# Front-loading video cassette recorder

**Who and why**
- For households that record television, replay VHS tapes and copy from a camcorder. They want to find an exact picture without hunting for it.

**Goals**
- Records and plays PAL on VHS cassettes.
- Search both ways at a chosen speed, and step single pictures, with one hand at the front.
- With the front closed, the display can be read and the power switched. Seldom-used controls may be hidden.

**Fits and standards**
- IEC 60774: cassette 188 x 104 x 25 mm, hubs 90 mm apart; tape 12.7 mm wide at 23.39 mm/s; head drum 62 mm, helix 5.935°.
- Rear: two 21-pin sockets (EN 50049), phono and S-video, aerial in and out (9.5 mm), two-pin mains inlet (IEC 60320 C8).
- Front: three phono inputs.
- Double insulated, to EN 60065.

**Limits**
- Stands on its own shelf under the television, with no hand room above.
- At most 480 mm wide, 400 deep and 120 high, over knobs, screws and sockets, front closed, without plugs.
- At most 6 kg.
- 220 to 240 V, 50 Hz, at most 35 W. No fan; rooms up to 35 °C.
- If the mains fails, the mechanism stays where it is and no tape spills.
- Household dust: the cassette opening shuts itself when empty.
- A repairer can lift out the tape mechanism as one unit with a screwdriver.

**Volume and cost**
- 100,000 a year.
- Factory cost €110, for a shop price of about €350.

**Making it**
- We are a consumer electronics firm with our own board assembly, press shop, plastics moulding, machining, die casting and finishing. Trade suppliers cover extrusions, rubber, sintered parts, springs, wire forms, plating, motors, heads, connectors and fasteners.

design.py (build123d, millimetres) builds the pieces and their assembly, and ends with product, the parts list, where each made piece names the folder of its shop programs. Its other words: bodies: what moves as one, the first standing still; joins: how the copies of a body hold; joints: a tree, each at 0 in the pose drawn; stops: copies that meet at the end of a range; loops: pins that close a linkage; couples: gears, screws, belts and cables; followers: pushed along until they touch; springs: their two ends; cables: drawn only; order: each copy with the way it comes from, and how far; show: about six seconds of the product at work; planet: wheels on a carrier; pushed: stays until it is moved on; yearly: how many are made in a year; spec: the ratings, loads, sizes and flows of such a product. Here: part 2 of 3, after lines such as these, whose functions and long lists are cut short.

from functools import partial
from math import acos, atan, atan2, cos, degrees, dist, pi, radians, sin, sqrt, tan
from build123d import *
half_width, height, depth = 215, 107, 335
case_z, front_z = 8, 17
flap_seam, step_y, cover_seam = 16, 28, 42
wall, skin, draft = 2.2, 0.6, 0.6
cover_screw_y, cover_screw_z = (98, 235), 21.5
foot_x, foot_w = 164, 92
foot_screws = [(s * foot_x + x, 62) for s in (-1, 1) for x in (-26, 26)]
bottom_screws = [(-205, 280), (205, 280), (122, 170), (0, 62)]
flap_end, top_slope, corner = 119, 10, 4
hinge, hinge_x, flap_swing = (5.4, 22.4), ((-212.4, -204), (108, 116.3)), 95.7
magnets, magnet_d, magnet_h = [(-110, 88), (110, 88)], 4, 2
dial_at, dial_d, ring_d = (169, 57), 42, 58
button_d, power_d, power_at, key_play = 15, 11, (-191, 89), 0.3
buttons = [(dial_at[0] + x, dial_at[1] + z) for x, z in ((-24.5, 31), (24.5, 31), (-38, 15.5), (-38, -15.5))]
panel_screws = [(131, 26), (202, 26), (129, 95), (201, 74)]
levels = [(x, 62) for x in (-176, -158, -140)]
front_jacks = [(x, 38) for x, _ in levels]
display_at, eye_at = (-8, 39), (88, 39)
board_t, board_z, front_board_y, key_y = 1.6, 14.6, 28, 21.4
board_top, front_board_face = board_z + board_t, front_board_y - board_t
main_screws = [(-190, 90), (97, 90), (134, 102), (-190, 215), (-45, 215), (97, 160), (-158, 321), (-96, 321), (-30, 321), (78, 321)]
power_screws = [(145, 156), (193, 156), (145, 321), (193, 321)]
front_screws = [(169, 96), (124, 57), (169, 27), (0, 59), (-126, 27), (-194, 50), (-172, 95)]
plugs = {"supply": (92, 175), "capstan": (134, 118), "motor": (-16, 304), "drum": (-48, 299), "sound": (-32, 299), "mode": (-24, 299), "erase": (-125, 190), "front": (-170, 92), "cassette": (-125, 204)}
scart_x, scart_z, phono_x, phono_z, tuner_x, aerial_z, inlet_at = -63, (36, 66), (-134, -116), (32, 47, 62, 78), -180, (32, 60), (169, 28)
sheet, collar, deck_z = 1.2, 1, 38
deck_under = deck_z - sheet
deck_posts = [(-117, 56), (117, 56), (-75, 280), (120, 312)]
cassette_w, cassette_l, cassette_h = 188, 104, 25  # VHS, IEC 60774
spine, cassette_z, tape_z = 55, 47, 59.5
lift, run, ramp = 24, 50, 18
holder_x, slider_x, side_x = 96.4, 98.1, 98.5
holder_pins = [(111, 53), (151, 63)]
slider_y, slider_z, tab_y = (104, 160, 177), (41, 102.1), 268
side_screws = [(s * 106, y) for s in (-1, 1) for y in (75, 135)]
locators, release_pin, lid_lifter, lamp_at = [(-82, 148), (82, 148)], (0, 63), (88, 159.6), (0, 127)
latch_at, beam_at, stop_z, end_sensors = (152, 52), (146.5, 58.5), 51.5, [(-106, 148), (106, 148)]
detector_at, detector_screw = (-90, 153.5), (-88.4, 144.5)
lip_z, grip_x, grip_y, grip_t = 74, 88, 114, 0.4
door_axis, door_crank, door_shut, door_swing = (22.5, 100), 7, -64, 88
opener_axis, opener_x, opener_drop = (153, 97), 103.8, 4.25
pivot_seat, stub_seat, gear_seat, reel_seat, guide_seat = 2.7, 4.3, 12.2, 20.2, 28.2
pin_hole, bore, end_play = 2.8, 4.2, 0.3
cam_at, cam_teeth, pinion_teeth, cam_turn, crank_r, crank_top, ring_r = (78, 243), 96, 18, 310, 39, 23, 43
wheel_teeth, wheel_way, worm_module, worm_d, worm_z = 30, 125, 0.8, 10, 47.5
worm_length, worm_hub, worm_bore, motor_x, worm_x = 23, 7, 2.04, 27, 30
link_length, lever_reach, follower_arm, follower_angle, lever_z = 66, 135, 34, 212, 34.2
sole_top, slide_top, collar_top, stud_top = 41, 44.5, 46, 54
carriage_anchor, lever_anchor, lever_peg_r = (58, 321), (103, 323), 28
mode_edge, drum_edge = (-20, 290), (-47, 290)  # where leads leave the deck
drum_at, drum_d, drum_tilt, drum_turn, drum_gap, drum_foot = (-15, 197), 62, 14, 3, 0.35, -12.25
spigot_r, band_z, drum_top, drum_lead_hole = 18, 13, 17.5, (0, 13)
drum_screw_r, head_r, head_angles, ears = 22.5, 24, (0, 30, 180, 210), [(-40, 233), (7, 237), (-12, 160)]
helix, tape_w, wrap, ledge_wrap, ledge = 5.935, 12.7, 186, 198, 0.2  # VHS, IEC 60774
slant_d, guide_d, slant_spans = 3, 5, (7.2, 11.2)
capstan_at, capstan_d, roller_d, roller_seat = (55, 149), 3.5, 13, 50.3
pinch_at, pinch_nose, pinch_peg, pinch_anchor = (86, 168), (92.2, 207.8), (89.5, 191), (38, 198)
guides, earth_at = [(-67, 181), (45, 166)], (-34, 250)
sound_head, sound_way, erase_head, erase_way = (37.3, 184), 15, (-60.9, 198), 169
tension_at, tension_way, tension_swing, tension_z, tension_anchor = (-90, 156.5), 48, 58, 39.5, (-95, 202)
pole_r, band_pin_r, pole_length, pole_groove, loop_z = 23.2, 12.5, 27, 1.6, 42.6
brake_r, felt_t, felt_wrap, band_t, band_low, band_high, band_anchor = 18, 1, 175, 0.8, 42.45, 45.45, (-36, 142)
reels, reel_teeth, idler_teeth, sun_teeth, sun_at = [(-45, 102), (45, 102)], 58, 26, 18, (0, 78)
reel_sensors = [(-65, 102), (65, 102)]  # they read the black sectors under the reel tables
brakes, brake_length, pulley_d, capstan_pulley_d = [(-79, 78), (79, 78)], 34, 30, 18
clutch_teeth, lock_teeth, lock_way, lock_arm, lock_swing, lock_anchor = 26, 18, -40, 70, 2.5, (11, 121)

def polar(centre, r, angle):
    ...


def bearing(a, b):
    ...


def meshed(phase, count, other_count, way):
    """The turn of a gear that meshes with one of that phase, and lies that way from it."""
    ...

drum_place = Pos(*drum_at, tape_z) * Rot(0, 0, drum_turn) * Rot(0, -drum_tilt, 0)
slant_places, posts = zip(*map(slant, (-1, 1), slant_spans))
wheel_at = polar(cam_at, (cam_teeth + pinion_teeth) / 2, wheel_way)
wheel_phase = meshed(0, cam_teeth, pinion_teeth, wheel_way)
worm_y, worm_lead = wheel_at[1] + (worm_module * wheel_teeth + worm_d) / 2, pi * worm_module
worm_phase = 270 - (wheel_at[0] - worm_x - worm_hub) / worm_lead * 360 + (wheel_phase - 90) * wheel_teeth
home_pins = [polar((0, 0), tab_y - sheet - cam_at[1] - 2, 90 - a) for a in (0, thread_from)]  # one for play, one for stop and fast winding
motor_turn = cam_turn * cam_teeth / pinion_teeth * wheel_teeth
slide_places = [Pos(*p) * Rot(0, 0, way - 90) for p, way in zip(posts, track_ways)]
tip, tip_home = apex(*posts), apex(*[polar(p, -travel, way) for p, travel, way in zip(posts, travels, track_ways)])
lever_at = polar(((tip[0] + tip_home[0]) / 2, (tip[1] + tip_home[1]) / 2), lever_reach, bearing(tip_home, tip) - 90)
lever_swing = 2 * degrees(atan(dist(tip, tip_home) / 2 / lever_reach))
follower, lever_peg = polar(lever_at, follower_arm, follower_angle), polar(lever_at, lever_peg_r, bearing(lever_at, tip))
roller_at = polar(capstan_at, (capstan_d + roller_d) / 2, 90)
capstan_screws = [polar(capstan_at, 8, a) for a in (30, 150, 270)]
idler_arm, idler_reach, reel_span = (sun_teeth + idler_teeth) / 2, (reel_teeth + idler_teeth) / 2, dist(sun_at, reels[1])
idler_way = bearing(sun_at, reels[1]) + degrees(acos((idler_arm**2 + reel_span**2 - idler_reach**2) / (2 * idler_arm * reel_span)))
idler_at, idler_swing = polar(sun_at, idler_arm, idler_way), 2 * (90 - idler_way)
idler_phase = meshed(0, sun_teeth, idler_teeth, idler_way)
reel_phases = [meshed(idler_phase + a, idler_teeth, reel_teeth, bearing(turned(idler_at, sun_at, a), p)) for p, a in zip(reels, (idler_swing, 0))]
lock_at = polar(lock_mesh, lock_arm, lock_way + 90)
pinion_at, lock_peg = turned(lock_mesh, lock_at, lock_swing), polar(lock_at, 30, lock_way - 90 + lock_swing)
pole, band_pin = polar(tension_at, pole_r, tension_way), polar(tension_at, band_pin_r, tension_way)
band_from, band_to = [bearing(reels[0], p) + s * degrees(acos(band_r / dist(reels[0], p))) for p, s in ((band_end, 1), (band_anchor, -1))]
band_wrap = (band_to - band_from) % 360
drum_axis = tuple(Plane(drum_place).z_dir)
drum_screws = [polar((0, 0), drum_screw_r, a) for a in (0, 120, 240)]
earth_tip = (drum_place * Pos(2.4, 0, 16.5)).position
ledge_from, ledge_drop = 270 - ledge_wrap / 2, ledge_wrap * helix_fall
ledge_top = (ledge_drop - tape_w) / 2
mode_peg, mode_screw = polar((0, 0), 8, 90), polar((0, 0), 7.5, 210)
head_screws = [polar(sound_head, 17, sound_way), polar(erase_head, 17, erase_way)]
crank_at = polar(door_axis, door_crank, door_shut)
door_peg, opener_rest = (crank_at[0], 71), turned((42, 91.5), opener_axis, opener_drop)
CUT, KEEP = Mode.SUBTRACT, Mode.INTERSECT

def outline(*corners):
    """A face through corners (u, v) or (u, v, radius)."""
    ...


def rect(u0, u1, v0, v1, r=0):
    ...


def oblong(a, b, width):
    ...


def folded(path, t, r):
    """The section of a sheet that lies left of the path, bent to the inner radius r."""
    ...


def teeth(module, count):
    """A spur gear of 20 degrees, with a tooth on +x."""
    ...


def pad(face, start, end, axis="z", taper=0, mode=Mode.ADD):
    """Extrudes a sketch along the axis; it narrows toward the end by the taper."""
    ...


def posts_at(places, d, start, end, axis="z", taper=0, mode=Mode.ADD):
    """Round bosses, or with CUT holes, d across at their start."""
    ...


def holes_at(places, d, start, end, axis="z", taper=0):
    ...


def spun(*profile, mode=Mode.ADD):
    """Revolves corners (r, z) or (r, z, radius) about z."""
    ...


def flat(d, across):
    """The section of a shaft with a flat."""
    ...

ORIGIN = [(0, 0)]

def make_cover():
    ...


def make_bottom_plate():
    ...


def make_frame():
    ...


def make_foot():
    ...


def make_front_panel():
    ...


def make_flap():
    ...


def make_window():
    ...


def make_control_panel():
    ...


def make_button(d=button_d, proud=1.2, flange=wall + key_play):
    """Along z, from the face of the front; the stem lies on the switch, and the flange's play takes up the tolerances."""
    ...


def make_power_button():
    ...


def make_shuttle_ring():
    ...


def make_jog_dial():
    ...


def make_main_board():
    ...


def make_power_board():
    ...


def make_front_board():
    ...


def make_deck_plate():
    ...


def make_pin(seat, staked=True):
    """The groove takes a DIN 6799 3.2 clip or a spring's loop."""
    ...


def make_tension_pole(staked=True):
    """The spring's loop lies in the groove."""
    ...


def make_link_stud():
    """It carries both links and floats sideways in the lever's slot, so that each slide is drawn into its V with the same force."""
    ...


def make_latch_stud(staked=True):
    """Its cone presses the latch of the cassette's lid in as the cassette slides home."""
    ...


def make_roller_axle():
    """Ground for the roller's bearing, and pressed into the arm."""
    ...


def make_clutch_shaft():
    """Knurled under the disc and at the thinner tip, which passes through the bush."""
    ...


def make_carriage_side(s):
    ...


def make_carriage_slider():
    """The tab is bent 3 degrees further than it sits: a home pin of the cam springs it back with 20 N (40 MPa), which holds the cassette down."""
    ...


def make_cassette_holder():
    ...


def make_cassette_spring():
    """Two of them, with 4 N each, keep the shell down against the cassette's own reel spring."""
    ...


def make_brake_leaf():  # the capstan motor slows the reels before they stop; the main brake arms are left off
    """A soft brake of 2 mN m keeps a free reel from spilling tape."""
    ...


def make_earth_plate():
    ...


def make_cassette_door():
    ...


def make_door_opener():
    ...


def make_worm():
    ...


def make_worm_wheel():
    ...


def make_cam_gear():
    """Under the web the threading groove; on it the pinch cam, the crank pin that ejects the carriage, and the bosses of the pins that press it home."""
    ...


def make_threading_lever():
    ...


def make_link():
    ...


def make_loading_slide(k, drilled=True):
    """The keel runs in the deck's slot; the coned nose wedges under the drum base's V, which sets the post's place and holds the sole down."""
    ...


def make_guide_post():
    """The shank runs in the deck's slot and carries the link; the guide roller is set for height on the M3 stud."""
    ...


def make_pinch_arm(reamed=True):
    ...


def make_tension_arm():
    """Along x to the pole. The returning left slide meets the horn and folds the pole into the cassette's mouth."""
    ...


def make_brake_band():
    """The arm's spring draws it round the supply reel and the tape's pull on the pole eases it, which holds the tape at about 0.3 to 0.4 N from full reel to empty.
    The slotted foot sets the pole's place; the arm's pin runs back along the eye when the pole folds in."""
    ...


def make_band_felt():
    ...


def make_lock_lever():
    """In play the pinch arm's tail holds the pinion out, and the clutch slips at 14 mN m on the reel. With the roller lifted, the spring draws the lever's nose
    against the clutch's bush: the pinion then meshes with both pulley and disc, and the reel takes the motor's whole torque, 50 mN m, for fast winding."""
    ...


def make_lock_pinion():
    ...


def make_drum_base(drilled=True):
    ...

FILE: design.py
def drum_relief():
    """Under the tape's entry the lower drum is cut back for the left slide to pass."""
    with BuildPart() as relief:
        pad(rect(-40, 1.4 - drum_d / 2, -20, 20), drum_foot - 0.4, -4.5, taper=3)
    return relief.part

def make_lower_drum(finished=True):
    """The heads' plane is z = 0. The tape's lower edge runs down a helical ledge, which climbs back behind the drum."""
    r, floor = drum_d / 2, drum_foot + 3
    with BuildPart() as band:
        spun((r - 1, drum_foot), (r + ledge, drum_foot), (r + ledge, -drum_gap), (r - 1, -drum_gap))
        for sweep, left in ((ledge_wrap, True), (360 - ledge_wrap, False)):
            path = Edge.make_helix(ledge_drop * 360 / sweep, ledge_drop, r, lefthand=left)
            above = Solid.sweep(rect(r - 2, r + 1, 0, 13).moved(Plane.XZ.location), path, is_frenet=True)
            add(above.moved(Pos(0, 0, ledge_top - ledge_drop) * Rot(0, 0, ledge_from + ledge_wrap)), mode=CUT)
    with BuildPart() as drum:
        spun((5.5, drum_foot), (15.4, drum_foot), (15.8, drum_foot - 5), (spigot_r, drum_foot - 5), (spigot_r, drum_foot), (r, drum_foot), (r, -drum_gap), (r - 2.5, -drum_gap), (r - 3, floor, 1), (9.8, floor, 0.5), (9.3, 1.5), (6.495, 1.5), (6.495, -11), (5.5, -11))
        if finished:
            add(band.part)
            holes_at(drum_screws, 2.7, drum_foot, floor)
            holes_at([drum_lead_hole], 3.1, drum_foot, floor)
        add(drum_relief(), mode=CUT)
    return drum.part


def make_upper_drum(drilled=True):
    r = drum_d / 2
    with BuildPart() as drum:
        spun((2.99, 1.5), (4, 1.5), (4, 3), (r - 2.7, 3), (r - 2.5, drum_gap), (r, drum_gap), (r, band_z), (r - 0.5, band_z), (r - 0.7, drum_top), (r - 2.7, drum_top), (r - 3.3, 6, 1), (6.6, 6, 1), (6.1, 14), (2.99, 14))
        if drilled:
            holes_at([polar((0, 0), head_r, a) for a in head_angles], 2, 3, 6)  # tapped M2
    return drum.part


def make_reel_table():
    top = reel_seat - end_play
    with BuildPart() as reel:
        pad(teeth(1, reel_teeth), 1.6, 4.2)
        spun((0, 4.2), (12, 4.2), (11.9, 10), (7.6, 10), (7.4, top, 2), (0, top))
        spun((brake_r - 1.6, 4.2), (brake_r, 4.2), (brake_r - 0.03, 7.4), (brake_r - 1.55, 7.4))  # the brake drum
        with BuildPart(mode=Mode.PRIVATE) as rib:
            pad(rect(6.5, 8.5, -0.9, 0.9), 10, 17, taper=3)
        with PolarLocations(0, 3):
            add(rib.part)
        posts_at(ORIGIN, 8, 0.1, 2)
        spun((3.5, 0), (10.3, 0), (10.1, 8.3), (6.1, 8.3), (5.9, top - 2), (3.8, top - 2), mode=CUT)
        holes_at(ORIGIN, bore, 0, 7)
        holes_at(ORIGIN, bore, 7, top, taper=-draft)
    return reel.part


def make_gear(count, width, hole):
    with BuildPart() as gear:
        pad(teeth(1, count), 0, width)
        holes_at(ORIGIN, hole, 0, width)
    return gear.part


def make_idler_arm():
    with BuildPart() as arm:
        pad(outline((-7, -7, 6), (7, -7, 6), (12, -4.5, 3), (idler_arm + 4, -4.5, 1), (idler_arm + 4, 4.5, 1), (12, 4.5, 3), (7, 7, 6), (-7, 7, 6)), 0, sheet)
        pad(folded([(idler_arm + 7 + sheet, -3.5), (idler_arm + 7 + sheet, sheet), (idler_arm + 3, sheet)], sheet, sheet), -3, 3, "y")
        holes_at(ORIGIN, 8.2, 0, sheet)
        holes_at([(idler_arm, 0)], pin_hole, 0, sheet)
    return arm.part


def make_clutch_disc():
    with BuildPart() as disc:
        pad(teeth(1, clutch_teeth), 0, 2)
        posts_at(ORIGIN, 8, 2, 3.3)
        holes_at(ORIGIN, 3.94, 0, 3.3)
    return disc.part


def make_clutch_pulley():
    r = pulley_d / 2
    with BuildPart() as pulley:
        spun((0, 8), (r - 0.1, 8), (r, 1), (r + 1.2, 1), (r + 1.2, 0), (0, 0))
        pad(teeth(1, clutch_teeth), 8, 10.4)
        spun((0, 0), (r - 1.6, 0), (r - 1.75, 6.4), (10.2, 6.4), (10.1, 8.8), (3.7, 8.8), (3.7, 6.3), (2.1, 6.3), (2.1, 10.4), (0, 10.4), mode=CUT)
    return pulley.part


def make_ring(outer, inner, length):
    """Washers, felts, bushes, magnets, and coil springs at their fitted length."""
    with BuildPart() as ring:
        spun((inner / 2, 0), (outer / 2, 0), (outer / 2, length), (inner / 2, length))
    return ring.part


def make_clutch_felt():
    return make_ring(23, 12, 1)


def make_brake_felt():
    with BuildPart() as felt:
        posts_at(ORIGIN, 6, 0, 1)
    return felt.part


# Coil springs: wire, outer diameter, coils, free length, and the two ends as fitted.
# Each slide is held in its V with 1.7 N against the tape's 1.2 N at most, the roller presses with 9.5 N, the tension pole pulls with 0.5 N,
# the lock pinion is held in mesh with 2 N, and the clutch's felt is pressed with 1.6 N.
springs = {
    "Carriage spring": (0.8, 9, 40, 43, (carriage_anchor[0], tab_y, 66.5), (carriage_anchor[0], carriage_anchor[1] - 2, 66.5)),
    "Threading spring": (1.1, 8, 37, 50, (*polar(lever_peg, 2, 90), 29.6), (*polar(lever_anchor, 2, -90), 32.2)),
    "Pinch spring": (0.8, 5, 38, 38.5, (*polar(pinch_peg, 1.5, 180), 49.8), (*polar(pinch_anchor, 2, 0), 50.5)),
    "Door spring": (0.25, 3.5, 44, 15, (-104.5, *polar(crank_at, 1.5, -90)), (-104.5, *polar(door_peg, 1.5, 90))),
    "Tension spring": (0.3, 3.5, 44, 20, (*polar(pole, 2, bearing(pole, tension_anchor)), loop_z), (*polar(tension_anchor, 2, bearing(tension_anchor, pole)), loop_z)),
    "Lock spring": (0.5, 4.5, 28, 22, (*polar(lock_peg, 2, lock_way + 180), 29.6), (*polar(lock_anchor, 2, lock_way), 32.2)),
    "Clutch spring": (0.45, 6.6, 4, 9.7, (*sun_at, 19), (*sun_at, 24.5)),
}


def make_spring(name):
    wire, outer, _, _, start, end = springs[name]
    return make_ring(outer, outer - 2 * wire, dist(start, end))


# Pieces that differ only in their sizes
make_pivot_pin, make_stub_pin, make_gear_pin, make_reel_pin, make_guide_pin = [partial(make_pin, seat) for seat in (pivot_seat, stub_seat, gear_seat, reel_seat, guide_seat)]
make_left_side, make_right_side = partial(make_carriage_side, -1), partial(make_carriage_side, 1)
make_left_slide, make_right_slide = partial(make_loading_slide, 0), partial(make_loading_slide, 1)
make_centre_gear, make_idler_gear = partial(make_gear, sun_teeth, 3.6, 3.44), partial(make_gear, idler_teeth, 2.2, bore)


# Bought parts
def make_screw(d, length, head, head_h, point=0.12):
    with BuildPart() as screw:
        spun((0, head_h), (head * 0.32, head_h), (head / 2, head_h * 0.45), (head / 2, 0), (d / 2, 0), (d / 2, point * d - length), (d / 2 - point * d * 0.5, -length), (0, -length))
        for angle in (0, 90):
            with Locations(Pos(0, 0, head_h) * Rot(0, 0, angle)):
                Box(head * 0.5, d * 0.2, head_h, mode=CUT)
    return screw.part


def make_cover_screw():
    with BuildPart() as screw:
        add(make_screw(4, 9, 7.5, 3.2, 0.5))
        posts_at(ORIGIN, 10.5, 0, 0.8)
    return screw.part


def make_dowel(d, length):
    with BuildPart() as dowel:
        posts_at(ORIGIN, d, 0, length)
        chamfer(dowel.edges().filter_by(GeomType.CIRCLE), d / 10)
    return dowel.part


def make_clip():
    with BuildPart() as clip:
        spun((1.6, 0), (3.5, 0), (3.5, 0.6), (1.6, 0.6))
        pad(rect(0, 4, -1.35, 1.35), 0, 0.6, mode=CUT)
    return clip.part


def make_round(*profile):
    with BuildPart() as part:
        spun(*profile)
    return part.part


def make_block(width, length, tall, pocket=0):
    """The body of a switch, potentiometer or display, on z = 0."""
    with BuildPart() as block:
        pad(rect(-width / 2, width / 2, -length / 2, length / 2, 0.5), 0, tall)
        if pocket:
            holes_at(ORIGIN, pocket, tall - 1, tall)
    return block.part


def make_encoder_shaft(d, across, inner, shoulder, end):
    with BuildPart() as shaft:
        posts_at(ORIGIN, d, 6, end)
        pad(rect(-d, d, across - d / 2, d), shoulder, end, mode=CUT)
        if inner:
            holes_at(ORIGIN, inner, 6, end)
    return shaft.part


def make_knob_clip():
    with BuildPart() as clip:
        pad(flat(6.8, 5.3), -2.5, 4.5)
        pad(flat(6, 4.5), -2.5, 4.5, mode=CUT)
    return clip.part


def make_front_sockets():  # phono, 8.3 barrels
    with BuildPart() as sockets:
        pad(rect(front_jacks[0][0] - 7, front_jacks[2][0] + 7, front_jacks[0][1] - 7, front_jacks[0][1] + 7), 0, 7.5)
        posts_at(front_jacks, 8.3, 7.5, 18)
        holes_at(front_jacks, 3.3, 8, 18)
    return sockets.part


def make_scart_sockets():  # EN 50049, two above each other
    with BuildPart() as sockets:
        pad(rect(scart_x - 26, scart_x + 26, board_top, scart_z[1] + 11), 314, 330, "y")
        for z in scart_z:
            pad(rect(scart_x - 23.5, scart_x + 23.5, z - 9, z + 9, 1), 330, depth + 1, "y")
            for inset, mode in ((0, CUT), (1.2, Mode.ADD)):
                corners = ((inset - 20.5, inset - 6.7), (18 - inset, inset - 6.7), (18 - inset, 0), (22.5 - 2.2 * inset, 6.7 - inset), (inset - 20.5, 6.7 - inset))
                pad(outline(*corners).moved(Pos(scart_x, z)), depth - 9, depth + 1, "y", mode=mode)
            with BuildSketch(Plane.XZ.offset(-depth - 1)), Locations((scart_x - 2, z + 2.54), (scart_x - 0.1, z - 2.54)), GridLocations(3.81, 1, 9, 1):
                Rectangle(1, 2.8)
            extrude(amount=6, mode=CUT)
    return sockets.part

def make_rear_sockets():  # six phono with 8.3 barrels, two 4-pin mini-DIN
    phono, din = [[(x, z) for x in phono_x for z in rows] for rows in (phono_z[:3], phono_z[3:])]
    with BuildPart() as sockets:
        pad(rect(phono_x[0] - 8, phono_x[1] + 8, board_top, phono_z[3] + 8), 316, 330, "y")
        posts_at(phono, 8.3, 330, depth + 7, "y")
        holes_at(phono, 3.3, 330, depth + 7, "y")
        posts_at(din, 12, 330, depth, "y")
        holes_at(din, 9.5, 330, depth, "y")
    return sockets.part


def make_tuner():  # IEC 61169-2 aerial sockets, 9.5
    aerials = [(tuner_x, z) for z in aerial_z]
    with BuildPart() as tuner:
        pad(rect(tuner_x - 8, tuner_x + 8, board_top, aerial_z[1] + 9, 1), 245, 330, "y")
        pad(rect(tuner_x - 4, tuner_x + 4, 258, 302), board_top, board_top + 1, mode=CUT)  # the can stands clear of its pins
        posts_at(aerials, 11, 330, depth + 11, "y")
        holes_at(aerials, 9.5, depth + 2, depth + 11, "y")
    return tuner.part


def make_inlet():  # IEC 60320 C8
    x, z = inlet_at
    poles = [(x - 4.3, z), (x + 4.3, z)]
    with BuildPart() as inlet:
        pad(rect(x - 12, x + 12, board_top, z + 8), 313, 330, "y")
        pad(rect(x - 11.2, x + 11.2, z - 7.2, z + 7.2, 2), 330, depth, "y")
        holes_at(poles, 9.2, depth - 16, depth, "y")
        posts_at(poles, 2.36, depth - 16, depth - 1, "y")
    return inlet.part


def make_loading_motor():
    with BuildPart() as motor:
        spun((0, -30.8), (12.2, -30.8, 1), (12.2, 0, 1), (3.2, 0), (3.2, 1.7), (1.05, 1.7), (1.05, -3), (0, -3))
        holes_at([(0, -8.5), (0, 8.5)], 3, -4, 0)
    return motor.part


def make_capstan_motor():
    with BuildPart() as motor:
        spun((1.8, 27.8), (28, 27.8), (28, 29.2), (4.5, 29.2), (4.5, 32), (11, 32), (11, deck_under), (4, deck_under), (4, 50), (1.8, 50))
        holes_at([(x - capstan_at[0], y - capstan_at[1]) for x, y in capstan_screws], 2.5, 32, deck_under)
    return motor.part


def make_belt():
    span = dist(sun_at, capstan_at)
    slope = degrees(acos((pulley_d - capstan_pulley_d) / 2 / span))
    with BuildPart() as belt:
        for thick, mode in ((0.6, Mode.ADD), (0, CUT)):
            large = [polar((0, 0), pulley_d / 2 + thick, a) for a in (slope, 180, -slope)]
            small = [polar((span, 0), capstan_pulley_d / 2 + thick, a) for a in (-slope, 0, slope)]
            pad(Face(Wire([Edge.make_three_point_arc(*large), Edge.make_line(large[2], small[0]), Edge.make_three_point_arc(*small), Edge.make_line(small[2], large[0])])), 0, 2.8, mode=mode)
    return belt.part


def make_video_head():
    with BuildPart() as head:
        pad(rect(20.5, 27.8, -3.5, 3.5), 0.4, 3)
        pad(rect(26.4, 27.8, -0.8, 0.8), 0, 0.4)
        pad(rect(26.4, drum_d / 2 + 0.04, -0.8, 0.8), -0.1, 0.1)
        holes_at([(head_r, 0)], 2.2, 0.4, 3)
    return head.part


def make_fixed_head(width):
    """Its face is at the origin and looks to -x."""
    with BuildPart() as head:
        pad(rect(3, 21, -5, 5, 1), deck_z, deck_z + 2.5)
        pad(rect(3, 12, -width / 2, width / 2), deck_z, tape_z)
        pad(rect(0, 12, -width / 2, width / 2, width / 2 - 1), tape_z - 8, tape_z + 8)
        holes_at([(17, 0)], 2.7, deck_z, deck_z + 2.5)
    return head.part


def make_mode_switch():
    with BuildPart() as switch:
        spun((4.5, 0), (10.5, 0), (10.5, 2.4), (4.5, 2.4))
        posts_at([mode_peg], 2, 0, -1.1)
        holes_at([mode_screw], 2, 0, 2.4)
    return switch.part


def make_mode_wiper():
    with BuildPart() as wiper:
        posts_at(ORIGIN, 20, 0, 1.3)
        pad(flat(8.2, 7.6), 0, 1.3, mode=CUT)
    return wiper.part


def make_detector():
    with BuildPart() as detector:
        pad(rect(-3, 3, -3, 3, 0.5).moved(Pos(*detector_at)), -3.5, 0)
        pad(oblong(detector_at, detector_screw, 5.8), -2, 0)
        posts_at([detector_at], 3, 0, sheet)
        holes_at([detector_screw], 4, -collar, 0)
        holes_at([detector_screw], 2.7, -2, 0)
    return detector.part


def make_bush(length):
    return make_round((2.03, 1.4 - length), (3, 1.4 - length), (3, 0), (4, 0), (4, 1.4), (2.03, 1.4))


def make_edge_strip():
    with BuildPart() as strip:
        pad(rect(-4, 1, -sheet - 0.8, 0.8, 0.6), -6, 6, "y")
        pad(rect(-4, 0, -sheet, 0), -6, 6, "y", mode=CUT)
    return strip.part


def make_guide_roller():
    low, high = tape_z - 6.4, tape_z + 6.4
    with BuildPart() as roller:
        spun((1.5, 48.5), (3, 48.5), (3, low), (guide_d / 2, low), (guide_d / 2, high), (3, high), (3, 68, 0.4), (0, 68), (0, 56), (1.5, 56))
        pad(rect(-3, 3, -0.4, 0.4), 67, 68, mode=CUT)
    return roller.part


def make_cassette():
    with BuildPart() as cassette:
        pad(rect(-cassette_w / 2, cassette_w / 2, spine, spine + cassette_l, 1.5), cassette_z, cassette_z + cassette_h)
        pad(rect(-70, 70, 137, spine + cassette_l + 5, 2), cassette_z, cassette_z + cassette_h - 2, mode=CUT)
        for s in (-1, 1):
            pad(rect(s * 84, s * 95, 157, spine + cassette_l), cassette_z, cassette_z + cassette_h - 2, mode=CUT)
            pad(oblong(lamp_at, (s * 98, beam_at[0]), 4), beam_at[1] - 2, beam_at[1] + 2, mode=CUT)
        pad(rect(92.4, 95, latch_at[0] - 3, 158), latch_at[1] - 3, latch_at[1] + 3, mode=CUT)
        for places, d, deep in ((reels, 33, 1.1), (reels, 17.4, 17), (locators, 4.4, 8), ([release_pin], 6.5, 16), ([lamp_at], 12, 20)):
            holes_at(places, d, cassette_z, cassette_z + deep)
    return cassette.part


def on_front(place, y=0):
    return Pos(place[0], y, place[1]) * Rot(90, 0, 0)


def on_side(place, x, s=1):
    return Pos(s * x, *place) * Rot(0, s * 90, 0)


def up(place, z, angle=0):
    return Pos(*place, z) * Rot(0, 0, angle)


def down(place, z):
    return Pos(*place, z) * Rot(180, 0, 0)


def coil(name):
    start, end = map(Vector, springs[name][4:])
    return Plane(start, z_dir=end - start).location * make_spring(name)


if __name__ == "__main__":
    tapping = {length: make_screw(2.9, length, 5.5, 2.4, 0.8) for length in (6.5, 9.5, 13)}
    deck_screw, clip, washer, magnet = make_screw(2.5, 5, 5, 2.1), make_clip(), make_ring(9, 4.3, sheet), make_dowel(magnet_d, magnet_h)
    pivot_pin, stub_pin, gear_pin, reel_pin, guide_pin = make_pivot_pin(), make_stub_pin(), make_gear_pin(), make_reel_pin(), make_guide_pin()
    foot, button, reel, link, post = make_foot(), make_button(), make_reel_table(), make_link(), make_guide_post()
    motor_place = on_side((worm_y, worm_z), motor_x)
    stand = make_round((0, 0), (4.5, 0), (4.5, 5), (2.8, 5), (2.5, 45, 2), (0, 45))
    link_z = (lever_z - 1.3, lever_z - 2.6)
    opener_place = Pos(opener_x, *opener_axis) * Rot(opener_drop, 0, 0) * Plane.YZ.location
    head_places = [drum_place * Rot(0, 0, a) for a in head_angles]
    keys = [*buttons, power_at]
    assembly = Compound(children=[
        Pos() * make_frame(),  # Frame-1
        Pos() * make_cover(),  # Cover-1
        *[on_side((y, cover_screw_z), half_width, s) * make_cover_screw() for s in (-1, 1) for y in cover_screw_y],  # Cover screw
        Pos() * make_bottom_plate(),  # Bottom plate-1
        *[down(p, case_z) * tapping[9.5] for p in bottom_screws],  # Bottom screw
        *[Pos(s * foot_x, 0, 0) * foot for s in (-1, 1)],  # Foot
        *[down(p, case_z - 2) * tapping[9.5] for p in foot_screws],  # Foot screw
        *[Pos(s * foot_x, 45, case_z - 2) * make_round((0, -6), (8.4, -6), (10, 0), (0, 0)) for s in (-1, 1)],  # Front pad
        *[Pos(s * foot_x, 305, case_z) * make_round((0, -8), (8.4, -8), (10, 0), (0, 0)) for s in (-1, 1)],  # Rear pad
        Pos() * make_front_panel(),  # Front panel-1
        Pos() * make_flap(),  # Flap-1
        Pos() * make_window(),  # Window-1
        *[on_side(hinge, x) * make_dowel(2, 10) for x in (-half_width + 0.2, flap_end - 10.2)],  # Hinge pin
        *[on_front(p, y) * magnet for y in (flap_seam, flap_seam + magnet_h) for p in magnets],  # Magnet
        Pos() * make_control_panel(),  # Control panel-1
        *[on_front(p, flap_seam + wall) * Rot(180, 0, 0) * tapping[9.5] for p in panel_screws],  # Panel screw
        *[on_front(p) * button for p in buttons],  # Button
        on_front(power_at) * make_power_button(),  # Power button-1
        on_front(dial_at) * make_shuttle_ring(),  # Shuttle ring-1
        on_front(dial_at) * make_jog_dial(),  # Jog dial-1
        on_front(dial_at) * make_knob_clip(),  # Knob clip-1
        on_front((0, 0), front_board_y) * make_front_board(),  # Front board-1
        *[on_front(p, front_board_y) * Rot(180, 0, 0) * tapping[9.5] for p in front_screws],  # Front screw
        *[on_front(p, front_board_face) * make_block(6, 6, 3.6, 3.6) for p in keys],  # Key switch
        *[on_front(p, key_y + 1.9) * make_dowel(3.5, 1.9) for p in keys],  # Key plunger
        on_front(dial_at, front_board_face) * make_block(26, 26, 6),  # Encoder-1
        on_front(dial_at, front_board_face) * make_encoder_shaft(12, 11.25, 6.1, 13.4, 20.9),  # Encoder sleeve-1
        on_front(dial_at, front_board_face) * make_encoder_shaft(6, 4.5, 0, 23.4, 30.9),  # Encoder shaft-1
        *[on_front(p, front_board_face) * make_block(10, 11, 6) for p in levels],  # Level control
        *[on_front(p, front_board_face) * make_encoder_shaft(6, 4.5, 0, 13, 21) for p in levels],  # Level shaft
        on_front((0, 0), front_board_face) * make_front_sockets(),  # Front sockets-1
        on_front(display_at, front_board_face) * make_block(160, 24, 7.5),  # Display-1
        Pos(0, 0, board_z) * make_main_board(),  # Main board-1
        Pos(0, 0, board_z) * make_power_board(),  # Power board-1
        *[up(p, board_top) * make_screw(2.5, 7, 4.8, 2.1, 0.8) for p in main_screws + power_screws],  # Board screw
        Pos() * make_scart_sockets(),  # Scart sockets-1
        Pos() * make_rear_sockets(),  # Rear sockets-1
        Pos() * make_tuner(),  # Tuner-1
        Pos() * make_inlet(),  # Mains inlet-1
        up(lamp_at, board_top) * stand,  # End lamp-1
        *[up(p, board_top) * stand for p in end_sensors],  # End sensor
        *[up(p, board_top) * make_round((0, 0), (4.5, 0), (4.5, 5), (3, 5), (3, 22), (0, 22)) for p in reel_sensors],  # Reel sensor
        Pos() * make_deck_plate(),  # Deck plate-1
        *[up(p, deck_z) * tapping[13] for p in deck_posts],  # Deck screw
        *[up(p, deck_z) * reel_pin for p in (*reels, release_pin)],  # Reel pin
        *[up(p, deck_z) * guide_pin for p in (*guides, lid_lifter, carriage_anchor)],  # Guide pin
        *[up(p, deck_z) * gear_pin for p in (cam_at, wheel_at, pinch_at, pinch_anchor, *locators)],  # Gear pin
        on_side(holder_pins[0], holder_x) * gear_pin,  # Gear pin-7
        *[place * gear_pin for place in (down(tension_at, tension_z), down(pinion_at, lever_z))],  # Gear pin
        *[place * stub_pin for place in (down(lever_anchor, deck_under), up(follower, lever_z + sheet), down(lever_peg, lever_z))],  # Stub pin
        *[on_side(holder_pins[k], holder_x, s) * stub_pin for k, s in ((0, -1), (1, -1), (1, 1))],  # Stub pin
        *[place * stub_pin for place in (up(tension_anchor, deck_z), down(lock_peg, lever_z), down(lock_anchor, deck_under))],  # Stub pin
        *[place * pivot_pin for place in (down(lever_at, deck_under), down(lock_at, deck_under), up(idler_at, deck_z + sheet), up(band_pin, tension_z + sheet))],  # Pivot pin
        *[up(p, deck_z + reel_seat) * clip for p in reels],  # Clip
        *[up(p, deck_z + gear_seat) * clip for p in (cam_at, wheel_at, pinch_at)],  # Clip
        *[down(p, z - pivot_seat) * clip for p, z in ((lever_at, deck_under), (tip, lever_z), (posts[0], lever_z), (posts[1], lever_z))],  # Clip
        *[up(p, z + sheet + pivot_seat) * clip for p, z in ((idler_at, deck_z), (band_pin, tension_z))],  # Clip
        *[down(p, z) * clip for p, z in ((tension_at, tension_z - gear_seat), (lock_at, deck_under - pivot_seat), (pinion_at, lever_z - gear_seat))],  # Clip
        Pos() * make_left_side(),  # Left side-1
        Pos() * make_right_side(),  # Right side-1
        *[up(p, deck_z + wall) * deck_screw for p in side_screws],  # Small screw
        Pos() * make_carriage_slider(),  # Carriage slider-1
        Pos() * make_cassette_holder(),  # Cassette holder-1
        Pos(holder_x - sheet, *latch_at) * Rot(0, -90, 0) * make_latch_stud(),  # Latch stud-1
        Pos(0, 0, cassette_z - sheet) * make_detector(),  # Cassette detector-1
        down(detector_screw, cassette_z - sheet - 2) * make_screw(2.5, 3, 5, 2.1),  # Detector screw-1
        *[up((s * grip_x, grip_y), lip_z - grip_t) * make_cassette_spring() for s in (-1, 1)],  # Cassette spring
        *[up((s * grip_x, grip_y), lip_z + sheet) * make_round((0, 1.2), (1.75, 0), (1, 0), (1, -1.6), (1.75, -1.6), (0, -2.8)) for s in (-1, 1)],  # Rivet
        Pos() * make_cassette(),  # Cassette-1
        Pos() * make_cassette_door(),  # Cassette door-1
        opener_place * make_door_opener(),  # Door opener-1
        on_side(opener_axis, opener_x + sheet + 0.2) * make_ring(7, 3.2, 0.5),  # Opener washer-1
        on_side(opener_axis, opener_x + sheet + 0.7) * tapping[6.5],  # Opener screw-1
        coil("Door spring"),  # Door spring-1
        coil("Carriage spring"),  # Carriage spring-1
        motor_place * make_loading_motor(),  # Loading motor-1
        motor_place * Pos(0, 0, -3) * make_dowel(2, 13.5),  # Motor shaft-1
        *[motor_place * Pos(0, y, sheet) * make_screw(3, 4, 5.6, 2.4) for y in (-8.5, 8.5)],  # Motor screw
        on_side((worm_y, worm_z), worm_x) * Rot(0, 0, worm_phase) * make_worm(),  # Worm-1
        up(wheel_at, deck_z, wheel_phase) * make_worm_wheel(),  # Worm wheel-1
        up(cam_at, deck_z) * make_cam_gear(),  # Cam gear-1
        *[up(cam_at, deck_z) * up(p, 6) * make_dowel(4, 16) for p in home_pins],  # Home pin
        up(cam_at, deck_z) * make_mode_switch(),  # Mode switch-1
        up(cam_at, deck_z + 2.4) * make_mode_wiper(),  # Mode wiper-1
        Pos(*cam_at) * down(mode_screw, deck_under) * make_screw(2, 3, 4, 0.8),  # Mode screw-1
        *[up(p, deck_z, 90) * make_edge_strip() for p in (mode_edge, drum_edge)],  # Edge strip
        Pos(0, 0, lever_z) * make_threading_lever(),  # Threading lever-1
        down(tip, lever_z) * make_link_stud(),  # Link stud-1
        coil("Threading spring"),  # Threading spring-1
        *[up(tip, z, bearing(tip, p)) * link for p, z in zip(posts, link_z)],  # Link
        slide_places[0] * make_left_slide(),  # Left slide-1
        slide_places[1] * make_right_slide(),  # Right slide-1
        *[place * post for place in slide_places],  # Guide post
        *[place * make_guide_roller() for place in slide_places],  # Guide roller
        *[place * Pos(0, 0, -22) * make_dowel(slant_d, 30) for place in slant_places],  # Slant pin
        *[up(p, lever_z) * make_ring(9, 4.3, 2.5) for p in posts],  # Spacer
        *[up(p, z) * washer for p, z in ((lever_at, lever_z + 1.3), (posts[0], link_z[1]), (posts[1], link_z[0]), (lock_at, lever_z + 1.3))],  # Washer
        up(tension_at, deck_z) * make_bush(12),  # Tension bush-1
        up(tension_at, tension_z, tension_way) * make_tension_arm(),  # Tension arm-1
        up(pole, tension_z + sheet) * make_tension_pole(),  # Tension pole-1
        coil("Tension spring"),  # Tension spring-1
        Pos() * make_brake_band(),  # Brake band-1
        up(reels[0], band_low, band_from + (band_wrap - felt_wrap) / 2) * make_band_felt(),  # Band felt-1
        up(band_anchor, band_high) * make_screw(2.5, 10, 5, 2.1),  # Band screw-1
        Pos() * make_pinch_arm(),  # Pinch arm-1
        up(roller_at, tape_z - 9.1) * make_ring(roller_d, 3.1, 18),  # Pinch roller-1
        up(roller_at, tape_z + 9) * make_roller_axle(),  # Roller axle-1
        coil("Pinch spring"),  # Pinch spring-1
        Pos() * make_drum_base(),  # Drum base-1

        *[up(p, z) * deck_screw for places, z in ((ears, sole_top), (head_screws, deck_z + 2.5)) for p in places],  # Small screw
        drum_place * make_lower_drum(),  # Lower drum-1

        *[drum_place * up(p, drum_foot + 3) * make_screw(2.5, 8, 5, 2.1) for p in drum_screws],  # Drum screw
        drum_place * make_upper_drum(),  # Upper drum-1
        drum_place * Pos(0, 0, -19.5) * make_dowel(6, 36),  # Drum shaft-1
        *[drum_place * Pos(0, 0, z) * make_ring(13, 8.2, 5) for z in (-11, -3.5)],  # Bearing outer
        *[drum_place * Pos(0, 0, z) * make_ring(8.2, 6, 5) for z in (-11, -3.5)],  # Bearing inner
        drum_place * Pos(0, 0, -6) * make_ring(12.9, 11, 2.5),  # Bearing spacer-1
        drum_place * Pos(0, 0, -6) * make_ring(8, 6.1, 2.5),  # Shaft spacer-1
        drum_place * Pos(0, 0, drum_foot + 3) * make_ring(35, 21, 6),  # Transformer stator-1
        drum_place * up(drum_lead_hole, drum_foot) * make_ring(3, 2, 3),  # Lead bush-1
        drum_place * Pos(0, 0, -3) * make_ring(35, 21, 6),  # Transformer rotor-1
        drum_place * Pos(0, 0, drum_foot - 2.5) * make_ring(30, 9, 2.5),  # Drum motor stator-1
        drum_place * Pos(0, 0, -18.4) * make_ring(26, 5.98, 3.2),  # Drum motor rotor-1
        *[place * make_video_head() for place in head_places],  # Video head
        *[place * down((head_r, 0), 0.4) * make_screw(2, 6, 4, 1.6) for place in head_places],  # Head screw
        up(earth_at, deck_z, bearing(earth_at, tuple(earth_tip)) - 90) * make_earth_plate(),  # Earth plate-1
        up(sound_head, 0, sound_way) * make_fixed_head(10),  # Sound head-1
        up(erase_head, 0, erase_way) * make_fixed_head(7),  # Erase head-1
        up(capstan_at, 0) * make_capstan_motor(),  # Capstan motor-1
        up(capstan_at, 0) * make_round((0, 18.2), (10, 18.2), (10, 19), (9, 19), (9, 23), (27, 23), (27, 27.4), (capstan_d / 2, 27.4), (capstan_d / 2, 69), (0, 69)),  # Capstan-1
        *[up(p, deck_z) * deck_screw for p in capstan_screws],  # Capstan screw
        up(sun_at, 19.4, bearing(sun_at, capstan_at)) * make_belt(),  # Belt-1
        up(sun_at, deck_z) * make_bush(6.4),  # Clutch bush-1
        down(sun_at, 19) * make_clutch_shaft(),  # Clutch shaft-1
        coil("Clutch spring"),  # Clutch spring-1
        up(sun_at, 18.2) * make_clutch_pulley(),  # Clutch pulley-1
        up(sun_at, 28.6) * make_clutch_felt(),  # Clutch felt-1
        up(sun_at, 29.6) * make_clutch_disc(),  # Clutch disc-1
        Pos(0, 0, lever_z) * make_lock_lever(),  # Lock lever-1
        up(pinion_at, lever_z - gear_seat, meshed(0, clutch_teeth, lock_teeth, lock_way) + lock_swing) * make_lock_pinion(),  # Lock pinion-1
        coil("Lock spring"),  # Lock spring-1
        up(sun_at, deck_z + 1.5) * make_centre_gear(),  # Centre gear-1
        up(sun_at, deck_z, idler_way) * make_idler_arm(),  # Idler arm-1
        up(idler_at, deck_z + sheet) * make_ring(9, 4.3, 0.5),  # Wave washer-1
        up(idler_at, deck_z + sheet + 0.5, idler_phase) * make_idler_gear(),  # Idler gear-1
        *[up(p, deck_z, angle) * reel for p, angle in zip(reels, reel_phases)],  # Reel table
        *[up(p, deck_z, s * 90) * make_brake_leaf() for p, s in zip(brakes, (-1, 1))],  # Brake leaf
        *[up(polar(p, brake_length, way), deck_z + 4.1) * make_brake_felt() for p, way in zip(brakes, (0, 180))],  # Brake felt
        *[up(p, deck_z + t) * make_screw(2.5, 3, 5, 2.1) for p, t in zip((*brakes, earth_at), (0.3, 0.3, 0.5))],  # Leaf screw
    ])


def made(material, finish, **more):
    return {"material": material, "finish": finish, **more}


def bought(name, finish=None, material=None, **more):
    return {key: value for key, value in {"bought": name, "finish": finish, "material": material, **more}.items() if value}


def copies(name, *numbers):
    """copies("Pin", 3) are Pin-1 to Pin-3; copies("Pin", 2, 4) are Pin-2 to Pin-4."""
    first, last = numbers if len(numbers) == 2 else (1, *numbers)
    return [f"{name}-{k}" for k in range(first, last + 1)]


def joined(many, one, how):
    return [[copy, one, how] for copy in many]


def joint(name, kind, at, axis, on="frame", **more):
    return {"name": name, "type": kind, "on": on, "moves": name, "at": at, "axis": axis, **more}


def put(names, way=None, travel=40, **more):
    return {"put": [names] if isinstance(names, str) else names, **({"from": way, "travel": travel} if way else {}), **more}


def group(name, first, *steps):
    return {"group": name, "steps": [put(first), *steps]}


def thread(male, d, pitch, start, end):
    return {"male": male, "d": d, "pitch": pitch, "from": start, "to": end}


UP, DOWN, LEFT, RIGHT, FRONT, BACK = (0, 0, 1), (0, 0, -1), (-1, 0, 0), (1, 0, 0), (0, -1, 0), (0, 1, 0)
drum_under = tuple(-v for v in drum_axis)
case_finish, zinc, bronze, acetal, steel = "#b9b7b0 paint", "zinc steel", "phosphor bronze", "acetal (POM)", "galvanised steel DX51D"
made_pieces = {
    "Frame": made("ABS V0", "dark grey plastic"),
    "Cover": made("steel DC01", case_finish),
    **dict.fromkeys(["Front panel", "Flap", "Control panel", "Foot", "Button", "Power button", "Shuttle ring", "Jog dial"], made("ABS", "#b9b7b0 plastic")),
    "Window": made("acrylic", "dark grey clear"),
    **dict.fromkeys(["Main board", "Power board", "Front board"], made("FR4", "green plastic")),
    **dict.fromkeys(["Bottom plate", "Deck plate", "Carriage slider", "Cassette holder", "Door opener", "Threading lever", "Link", "Idler arm", "Tension arm", "Lock lever"], made(steel, zinc)),
    **dict.fromkeys(["Reel pin", "Guide pin", "Gear pin", "Stub pin", "Pivot pin", "Latch stud", "Tension pole"], made("stainless steel 304", "stainless steel", set=True)),
    "Guide post": made("stainless steel 304", "stainless steel", threads=[thread(True, 3, 0.5, (0, 0, stud_top), (0, 0, collar_top + 2))]),
    **dict.fromkeys(["Roller axle", "Clutch shaft", "Link stud"], made("stainless steel 304", "stainless steel")),
    **dict.fromkeys(["Left side", "Right side", "Cassette door"], made("ABS", "black plastic")),
    **dict.fromkeys(["Cam gear", "Reel table", "Centre gear", "Clutch pulley"], made(acetal, "white plastic")),
    **dict.fromkeys(["Worm wheel", "Idler gear", "Clutch disc", "Lock pinion", "Brake band"], made("PA6", "#e6dfc8 plastic")),
    **dict.fromkeys(["Cassette spring", "Brake leaf", "Earth plate"], made(bronze, bronze, flexible=True)),
    **dict.fromkeys(["Left slide", "Right slide", "Drum base"], made("zinc", "zinc")),
    **dict.fromkeys(["Lower drum", "Upper drum"], made("aluminium A380", "aluminium")),
    **dict.fromkeys(["Clutch felt", "Brake felt", "Band felt"], made("felt", "felt")),
    **dict.fromkeys(springs, made("stainless steel 304", "stainless steel")),
    "Worm": made("brass C360", "brass"),
    "Pinch arm": made("PPS-GF40", "black plastic"),
}
bought_pieces = {
    "Cover screw": bought("washer-head tapping screw 4 x 9", "blackened steel", "steel", threads=[thread(True, 4, -1.4, (0, 0, 0), (0, 0, -9))]),
    **dict.fromkeys(["Bottom screw", "Foot screw", "Panel screw", "Front screw"], bought("TAPPING 2.9x9.5")),
    **{name: bought(size) for name, size in {
        "Board screw": "TAPPING 2.5x7", "Opener screw": "TAPPING 2.9x6.5", "Leaf screw": "ISO7045 M2.5x3", "Detector screw": "ISO7045 M2.5x3", "Band screw": "ISO7045 M2.5x10",
        "Deck screw": "TAPPING 2.9x13", "Small screw": "ISO7045 M2.5x5", "Capstan screw": "ISO7045 M2.5x5", "Drum screw": "ISO7045 M2.5x8", "Motor screw": "ISO7045 M3x4",
        "Head screw": "ISO7045 M2x6", "Front pad": "FOOT 20x6", "Rear pad": "FOOT 20x8", "Slant pin": "ISO2338 3x30", "Drum shaft": "ISO2338 6x36",
        "Magnet": "MAGNET 4x2", "Clip": "DIN6799 3.2", "Rivet": "RIVET 2x1.6", "Opener washer": "ISO7089 M3", "Bearing outer": "BEARING 686", "Bearing inner": "BEARING 686",
    }.items()},
    "Home pin": bought("half-length grooved pin, ISO 8745, 4 x 16", "steel", "steel"),
    "Hinge pin": bought("half-length grooved pin, ISO 8745, 2 x 10", "steel", "steel"),
    "Wave washer": bought("light wave spring 4.3 x 9, free height 0.9, 2 N/mm", "stainless steel", "stainless spring steel 301"),
    "Knob clip": bought("barbed spring clip for a knob on a 6 mm D shaft", "blackened steel", "spring steel"),
    "Lead bush": bought("nylon grommet sleeve 2 x 3 x 3", "white plastic", "PA6"),
    "Guide roller": bought("VHS guide roller on an M3 sleeve with a nylon locking insert", "stainless steel", grams=2, threads=[thread(False, 3, 0.5, (0, 0, 48.5), (0, 0, 56))]),
    "Cassette detector": bought("detector switch with a coned plunger, 0.3 N, travel 1.5", "black plastic", grams=0.3),
    "End sensor": bought("side-looking phototransistor on a stand", "black plastic", grams=2),
    "Reel sensor": bought("reflective infrared sensor on a stand", "black plastic", grams=2),
    "Mode screw": bought("low-head machine screw M2 x 3", zinc, "steel", threads=[thread(True, 2, 0.4, (0, 0, 0), (0, 0, -3))]),
    "Edge strip": bought("clip-on edge protector for 1.2 sheet, 12 long", "black plastic", "PVC"),
    "Spacer": bought("nylon spacer 4.3 x 9 x 2.5", "white plastic", "PA6"),
    "Washer": bought("nylon washer 4.3 x 9 x 1.2", "white plastic", "PA6"),
    "Bearing spacer": bought("spacer ring 11 x 12.9 x 2.5", "steel", "steel"),
    "Shaft spacer": bought("spacer ring 6.1 x 8 x 2.5", "steel", "steel"),
    "Tension bush": bought("flanged sintered bronze bush 4 x 6 x 12", "bronze", "sintered bronze"),
    "Clutch bush": bought("flanged sintered bronze bush 4 x 6", "bronze", "sintered bronze"),
    "Belt": bought("flat rubber belt 2.8 x 0.6, 228 round, fitted 12% stretched", "black rubber", "rubber"),
    "Pinch roller": bought("self-aligning pinch roller 13 x 18 with its bearing", "black rubber", "rubber"),
    **dict.fromkeys(["Key switch", "Key plunger"], bought("tact switch 6 x 6 x 5, 1.6 N", "black plastic")),
    **dict.fromkeys(["Encoder", "Encoder sleeve", "Encoder shaft"], bought("jog and shuttle encoder with detents, stops and return spring", "black plastic", grams=4)),
    **dict.fromkeys(["Level control", "Level shaft"], bought("potentiometer 9 mm 10k with knob shaft", "black plastic", grams=1.5)),
    "Front sockets": bought("phono socket block, 3 way", "nickel", grams=12),
    "Display": bought("fluorescent display module 5 V 1 W, serial", "#123c3a plastic", grams=55),
    "Scart sockets": bought("double 21-pin SCART socket", "black plastic", grams=35),
    "Rear sockets": bought("socket block, 6 phono and 2 S-video", "black plastic", grams=35),
    "Tuner": bought("PAL tuner and modulator module 5 V 1 W", "tin", grams=80),
    "Mains inlet": bought("IEC 60320 C8 inlet 250 V 2.5 A for boards", "black plastic", grams=6),
    "End lamp": bought("two-sided infrared LED on a stand", "black plastic", grams=2),
    "Loading motor": bought("DC motor, size 370, shaft 2, 12 V 2 W, stall 18 mN m", zinc, grams=50, threads=[thread(False, 3, 0.5, (0, y, 0), (0, y, -4)) for y in (-8.5, 8.5)]),
    "Motor shaft": bought("DC motor, size 370, shaft 2, 12 V 2 W, stall 18 mN m", "steel", "steel"),
    "Capstan motor": bought("brushless capstan motor 12 V 4 W with driver", zinc, grams=60, threads=[thread(False, 2.5, 0.45, (*polar((0, 0), 8, a), deck_under), (*polar((0, 0), 8, a), 32)) for a in (30, 150, 270)]),
    "Capstan": bought("brushless capstan motor 12 V 4 W with driver", "steel", grams=70),
    "Drum motor stator": bought("frameless flat brushless motor 12 V 3 W with driver, stator", "copper", grams=12),
    "Drum motor rotor": bought("magnet disc of the flat drum drive", zinc, grams=15),
    "Transformer stator": bought("rotary transformer 35 x 21, fixed ferrite half", "dark grey plastic", grams=18),
    "Transformer rotor": bought("rotary transformer 35 x 21, turning ferrite half", "dark grey plastic", grams=18),
    "Video head": bought("VHS ferrite video head on its brass shoe", "brass", "brass", grams=1),
    "Sound head": bought("audio and control head", "nickel", grams=14),  # one block with its height and azimuth screws
    "Erase head": bought("full-width erase head", "black plastic", grams=7),
    "Mode switch": bought("rotary mode switch, hollow, 3 tracks", "black plastic", grams=1, threads=[thread(False, 2, 0.4, (*mode_screw, 0), (*mode_screw, 2.4))]),
    "Mode wiper": bought("rotary mode switch, hollow, 3 tracks", "black plastic", grams=1),
    "Cassette": bought("VHS cassette", "black plastic", "PS", grams=220),
}
key_bodies = {f"key {k}": [f"Button-{k}" if k < 5 else "Power button-1", f"Key plunger-{k}"] for k in range(1, 6)}
deck_pins = [*copies("Reel pin", 3), *copies("Guide pin", 4), *copies("Gear pin", 6), "Stub pin-7"]
under_pins = ["Stub pin-1", "Stub pin-9", *copies("Pivot pin", 2)]
holder_studs = ["Gear pin-7", *copies("Stub pin", 4, 6), "Latch stud-1"]
spring_ends = {"Carriage spring": ("carriage", "frame"), "Threading spring": ("threading", "frame"), "Pinch spring": ("pinch", "frame"), "Door spring": ("door", "frame"),
               "Tension spring": ("tension", "frame"), "Lock spring": ("lock", "frame"), "Clutch spring": ("clutch", "pulley")}


def wire(d, *places, on="frame", to="frame"):
    """It starts on one body, and its other places (point, direction) are on another."""
    return {"d": d, "finish": "grey plastic", "through": [[to if k else on, tuple(point), way] for k, (point, way) in enumerate(places)]}


def leads(plug, count, d, side, *places, row=BACK, on="frame"):
    """Wires that run side by side through the places, and down to the pins of a plug on the main board."""
    pins = [(Vector(*plugs[plug], board_top), Vector(row) * 2 * s, Vector(side) * d * s) for s in (k - (count - 1) / 2 for k in range(count))]
    return [wire(d, *[(Vector(point) + shift, way) for point, way in places], (centre + pin + Vector(0, 0, 8), DOWN), (centre + pin, DOWN), on=on) for centre, pin, shift in pins]


def head_lead(angle, side):
    place = drum_place * Rot(0, 0, angle)
    return wire(0.2, *[((place * Pos(r, side, 2)).position, tuple(-Plane(place).x_dir)) for r in (20.5, 17.5)], on="drum", to="drum")


product = {
    "name": "Video cassette recorder",
    "yearly": 100000,
    "pieces": {**{name: {"folder": name.lower().replace(" ", "_"), **piece} for name, piece in made_pieces.items()}, **bought_pieces},
    "bodies": {
        "frame": ["Frame-1"],
        "flap": ["Flap-1", "Window-1", "Magnet-1", "Magnet-2"],
        **key_bodies,
        "jog": ["Jog dial-1", "Knob clip-1", "Encoder shaft-1"],
        "shuttle": ["Shuttle ring-1", "Encoder sleeve-1"],
        **{f"level {k}": [f"Level shaft-{k}"] for k in (1, 2, 3)},
        "loading": ["Motor shaft-1", "Worm-1"],
        "worm wheel": ["Worm wheel-1"],
        "cam": ["Cam gear-1", "Mode wiper-1", *copies("Home pin", 2)],
        "carriage": ["Carriage slider-1"],
        "holder": ["Cassette holder-1", *holder_studs, *copies("Cassette spring", 2), *copies("Rivet", 2), "Cassette detector-1", "Detector screw-1"],
        "cassette": ["Cassette-1"],
        "opener": ["Door opener-1"],
        "door": ["Cassette door-1"],
        "threading": ["Threading lever-1", "Stub pin-2", "Stub pin-3", "Link stud-1", "Clip-7"],
        **{f"link {k}": [f"Link-{k}"] for k in (1, 2)},
        **{f"slide {k}": [f"{side} slide-1", f"Guide post-{k}", f"Guide roller-{k}", f"Slant pin-{k}", f"Spacer-{k}", f"Washer-{k + 1}", f"Clip-{k + 7}"] for k, side in ((1, "Left"), (2, "Right"))},
        "tension": ["Tension arm-1", "Tension pole-1", "Gear pin-8", "Pivot pin-4", "Clip-11", "Clip-12"],
        "lock": ["Lock lever-1", "Gear pin-9", "Stub pin-8", "Clip-14"],
        "lock pinion": ["Lock pinion-1"],
        "pinch": ["Pinch arm-1", "Roller axle-1"],
        "roller": ["Pinch roller-1"],
        "drum": ["Upper drum-1", "Drum shaft-1", *copies("Bearing inner", 2), "Shaft spacer-1", "Transformer rotor-1", "Drum motor rotor-1", *copies("Video head", 4), *copies("Head screw", 4)],
        "capstan": ["Capstan-1"],
        "pulley": ["Clutch pulley-1"],
        "clutch": ["Clutch shaft-1", "Clutch felt-1", "Clutch disc-1", "Centre gear-1", "Clutch spring-1"],
        "swing": ["Idler arm-1", "Pivot pin-3", "Wave washer-1", "Clip-10"],
        "idler": ["Idler gear-1"],
        "supply reel": ["Reel table-1"],
        "take-up reel": ["Reel table-2"],
    },
    "joins": [
        ["Front panel-1", "Frame-1", "snap"], ["Window-1", "Flap-1", "glue"], ["Knob clip-1", "Jog dial-1", "press"], ["Knob clip-1", "Encoder shaft-1", "clamp"],
        ["Shuttle ring-1", "Encoder sleeve-1", "press"],  # a flat turns the ring, and the dial shuts it in
        *joined(copies("Hinge pin", 2), "Front panel-1", "press"), *joined(copies("Magnet", 2), "Flap-1", "glue"), *joined(copies("Magnet", 3, 4), "Front panel-1", "glue"),
        ["Front pad-1", "Foot-1", "glue"], ["Front pad-2", "Foot-2", "glue"], *joined(copies("Rear pad", 2), "Bottom plate-1", "glue"),
        *joined([*copies("Key switch", 5), *copies("Level control", 3), "Encoder-1", "Front sockets-1", "Display-1"], "Front board-1", "solder"),
        *joined(["Scart sockets-1", "Rear sockets-1", "Tuner-1", "End lamp-1", *copies("End sensor", 2), *copies("Reel sensor", 2)], "Main board-1", "solder"), ["Mains inlet-1", "Power board-1", "solder"],
        *joined([*deck_pins, *under_pins], "Deck plate-1", "stake"), *joined(holder_studs, "Cassette holder-1", "stake"),
        *joined(["Stub pin-2", "Stub pin-3"], "Threading lever-1", "stake"), ["Pivot pin-3", "Idler arm-1", "stake"],
        *joined(["Tension pole-1", "Gear pin-8", "Pivot pin-4"], "Tension arm-1", "stake"), *joined(["Gear pin-9", "Stub pin-8"], "Lock lever-1", "stake"),
        *joined(copies("Home pin", 2), "Cam gear-1", "press"), ["Worm-1", "Motor shaft-1", "glue"], ["Roller axle-1", "Pinch arm-1", "press"],
        *joined(["Guide post-1", "Slant pin-1"], "Left slide-1", "press"), *joined(["Guide post-2", "Slant pin-2"], "Right slide-1", "press"),
        *joined(copies("Bearing outer", 2), "Lower drum-1", "press"), *joined(["Upper drum-1", "Drum motor rotor-1", *copies("Bearing inner", 2)], "Drum shaft-1", "press"),
        *joined(["Transformer stator-1", "Drum motor stator-1"], "Lower drum-1", "glue"), ["Transformer rotor-1", "Upper drum-1", "glue"],
        ["Tension bush-1", "Deck plate-1", "press"], *joined(copies("Edge strip", 2), "Deck plate-1", "clamp"), ["Band felt-1", "Brake band-1", "glue"],
        ["Clutch bush-1", "Deck plate-1", "press"], *joined(["Clutch disc-1", "Centre gear-1"], "Clutch shaft-1", "press"), ["Clutch felt-1", "Clutch disc-1", "glue"],
        *[[f"Brake felt-{k}", f"Brake leaf-{k}", "glue"] for k in (1, 2)],
    ],
    "joints": [
        joint("flap", "hinge", (0, *hinge), RIGHT, range=[0, flap_swing], holds_by=["Magnet-1", "Magnet-3"]),  # it ends on the shelf
        # Button and plunger move as one; the button alone can also float out by key_play
        *[joint(f"key {k + 1}", "slide", (x, 0, z), BACK, range=[0, 0.3]) for k, (x, z) in enumerate([*buttons, power_at])],
        joint("jog", "hinge", (dial_at[0], 0, dial_at[1]), BACK, holds_by=["Encoder shaft-1", "Encoder-1"]),
        joint("shuttle", "hinge", (dial_at[0], 0, dial_at[1]), BACK, range=[-80, 80], holds_by=["Encoder sleeve-1", "Encoder-1"]),
        *[joint(f"level {k + 1}", "hinge", (x, 0, z), BACK, range=[-140, 140], holds_by=[f"Level shaft-{k + 1}", f"Level control-{k + 1}"]) for k, (x, z) in enumerate(levels)],
        joint("loading", "hinge", (worm_x, worm_y, worm_z), RIGHT, range=[-motor_turn, 0], after={"flap": flap_swing}),  # the mode switch ends the run; worm, cams and slots are greased
        joint("worm wheel", "hinge", (*wheel_at, deck_z), UP),
        joint("cam", "hinge", (*cam_at, deck_z), UP),
        joint("carriage", "slide", (slider_x, slider_y[0], slider_z[0]), BACK, range=[-run - ramp - 0.4, 0]),
        joint("holder", "slide", (holder_x, *holder_pins[0]), (0, ramp / dist((0, 0), (ramp, lift)), lift / dist((0, 0), (ramp, lift))), "carriage", range=[0, 30.2]),
        joint("cassette", "slide", (0, spine, cassette_z), FRONT, "holder", range=[0, 120], comes_out=True, after={"flap": flap_swing, "loading": -motor_turn}),
        joint("opener", "hinge", (opener_x, *opener_axis), LEFT, range=[0, 5]),
        joint("door", "hinge", (0, *door_axis), RIGHT, range=[0, 95]),
        joint("threading", "hinge", (*lever_at, lever_z), UP, range=[0, lever_swing + 0.4]),
        *[joint(f"link {k}", "hinge", (*tip, lever_z), UP, "threading") for k in (1, 2)],
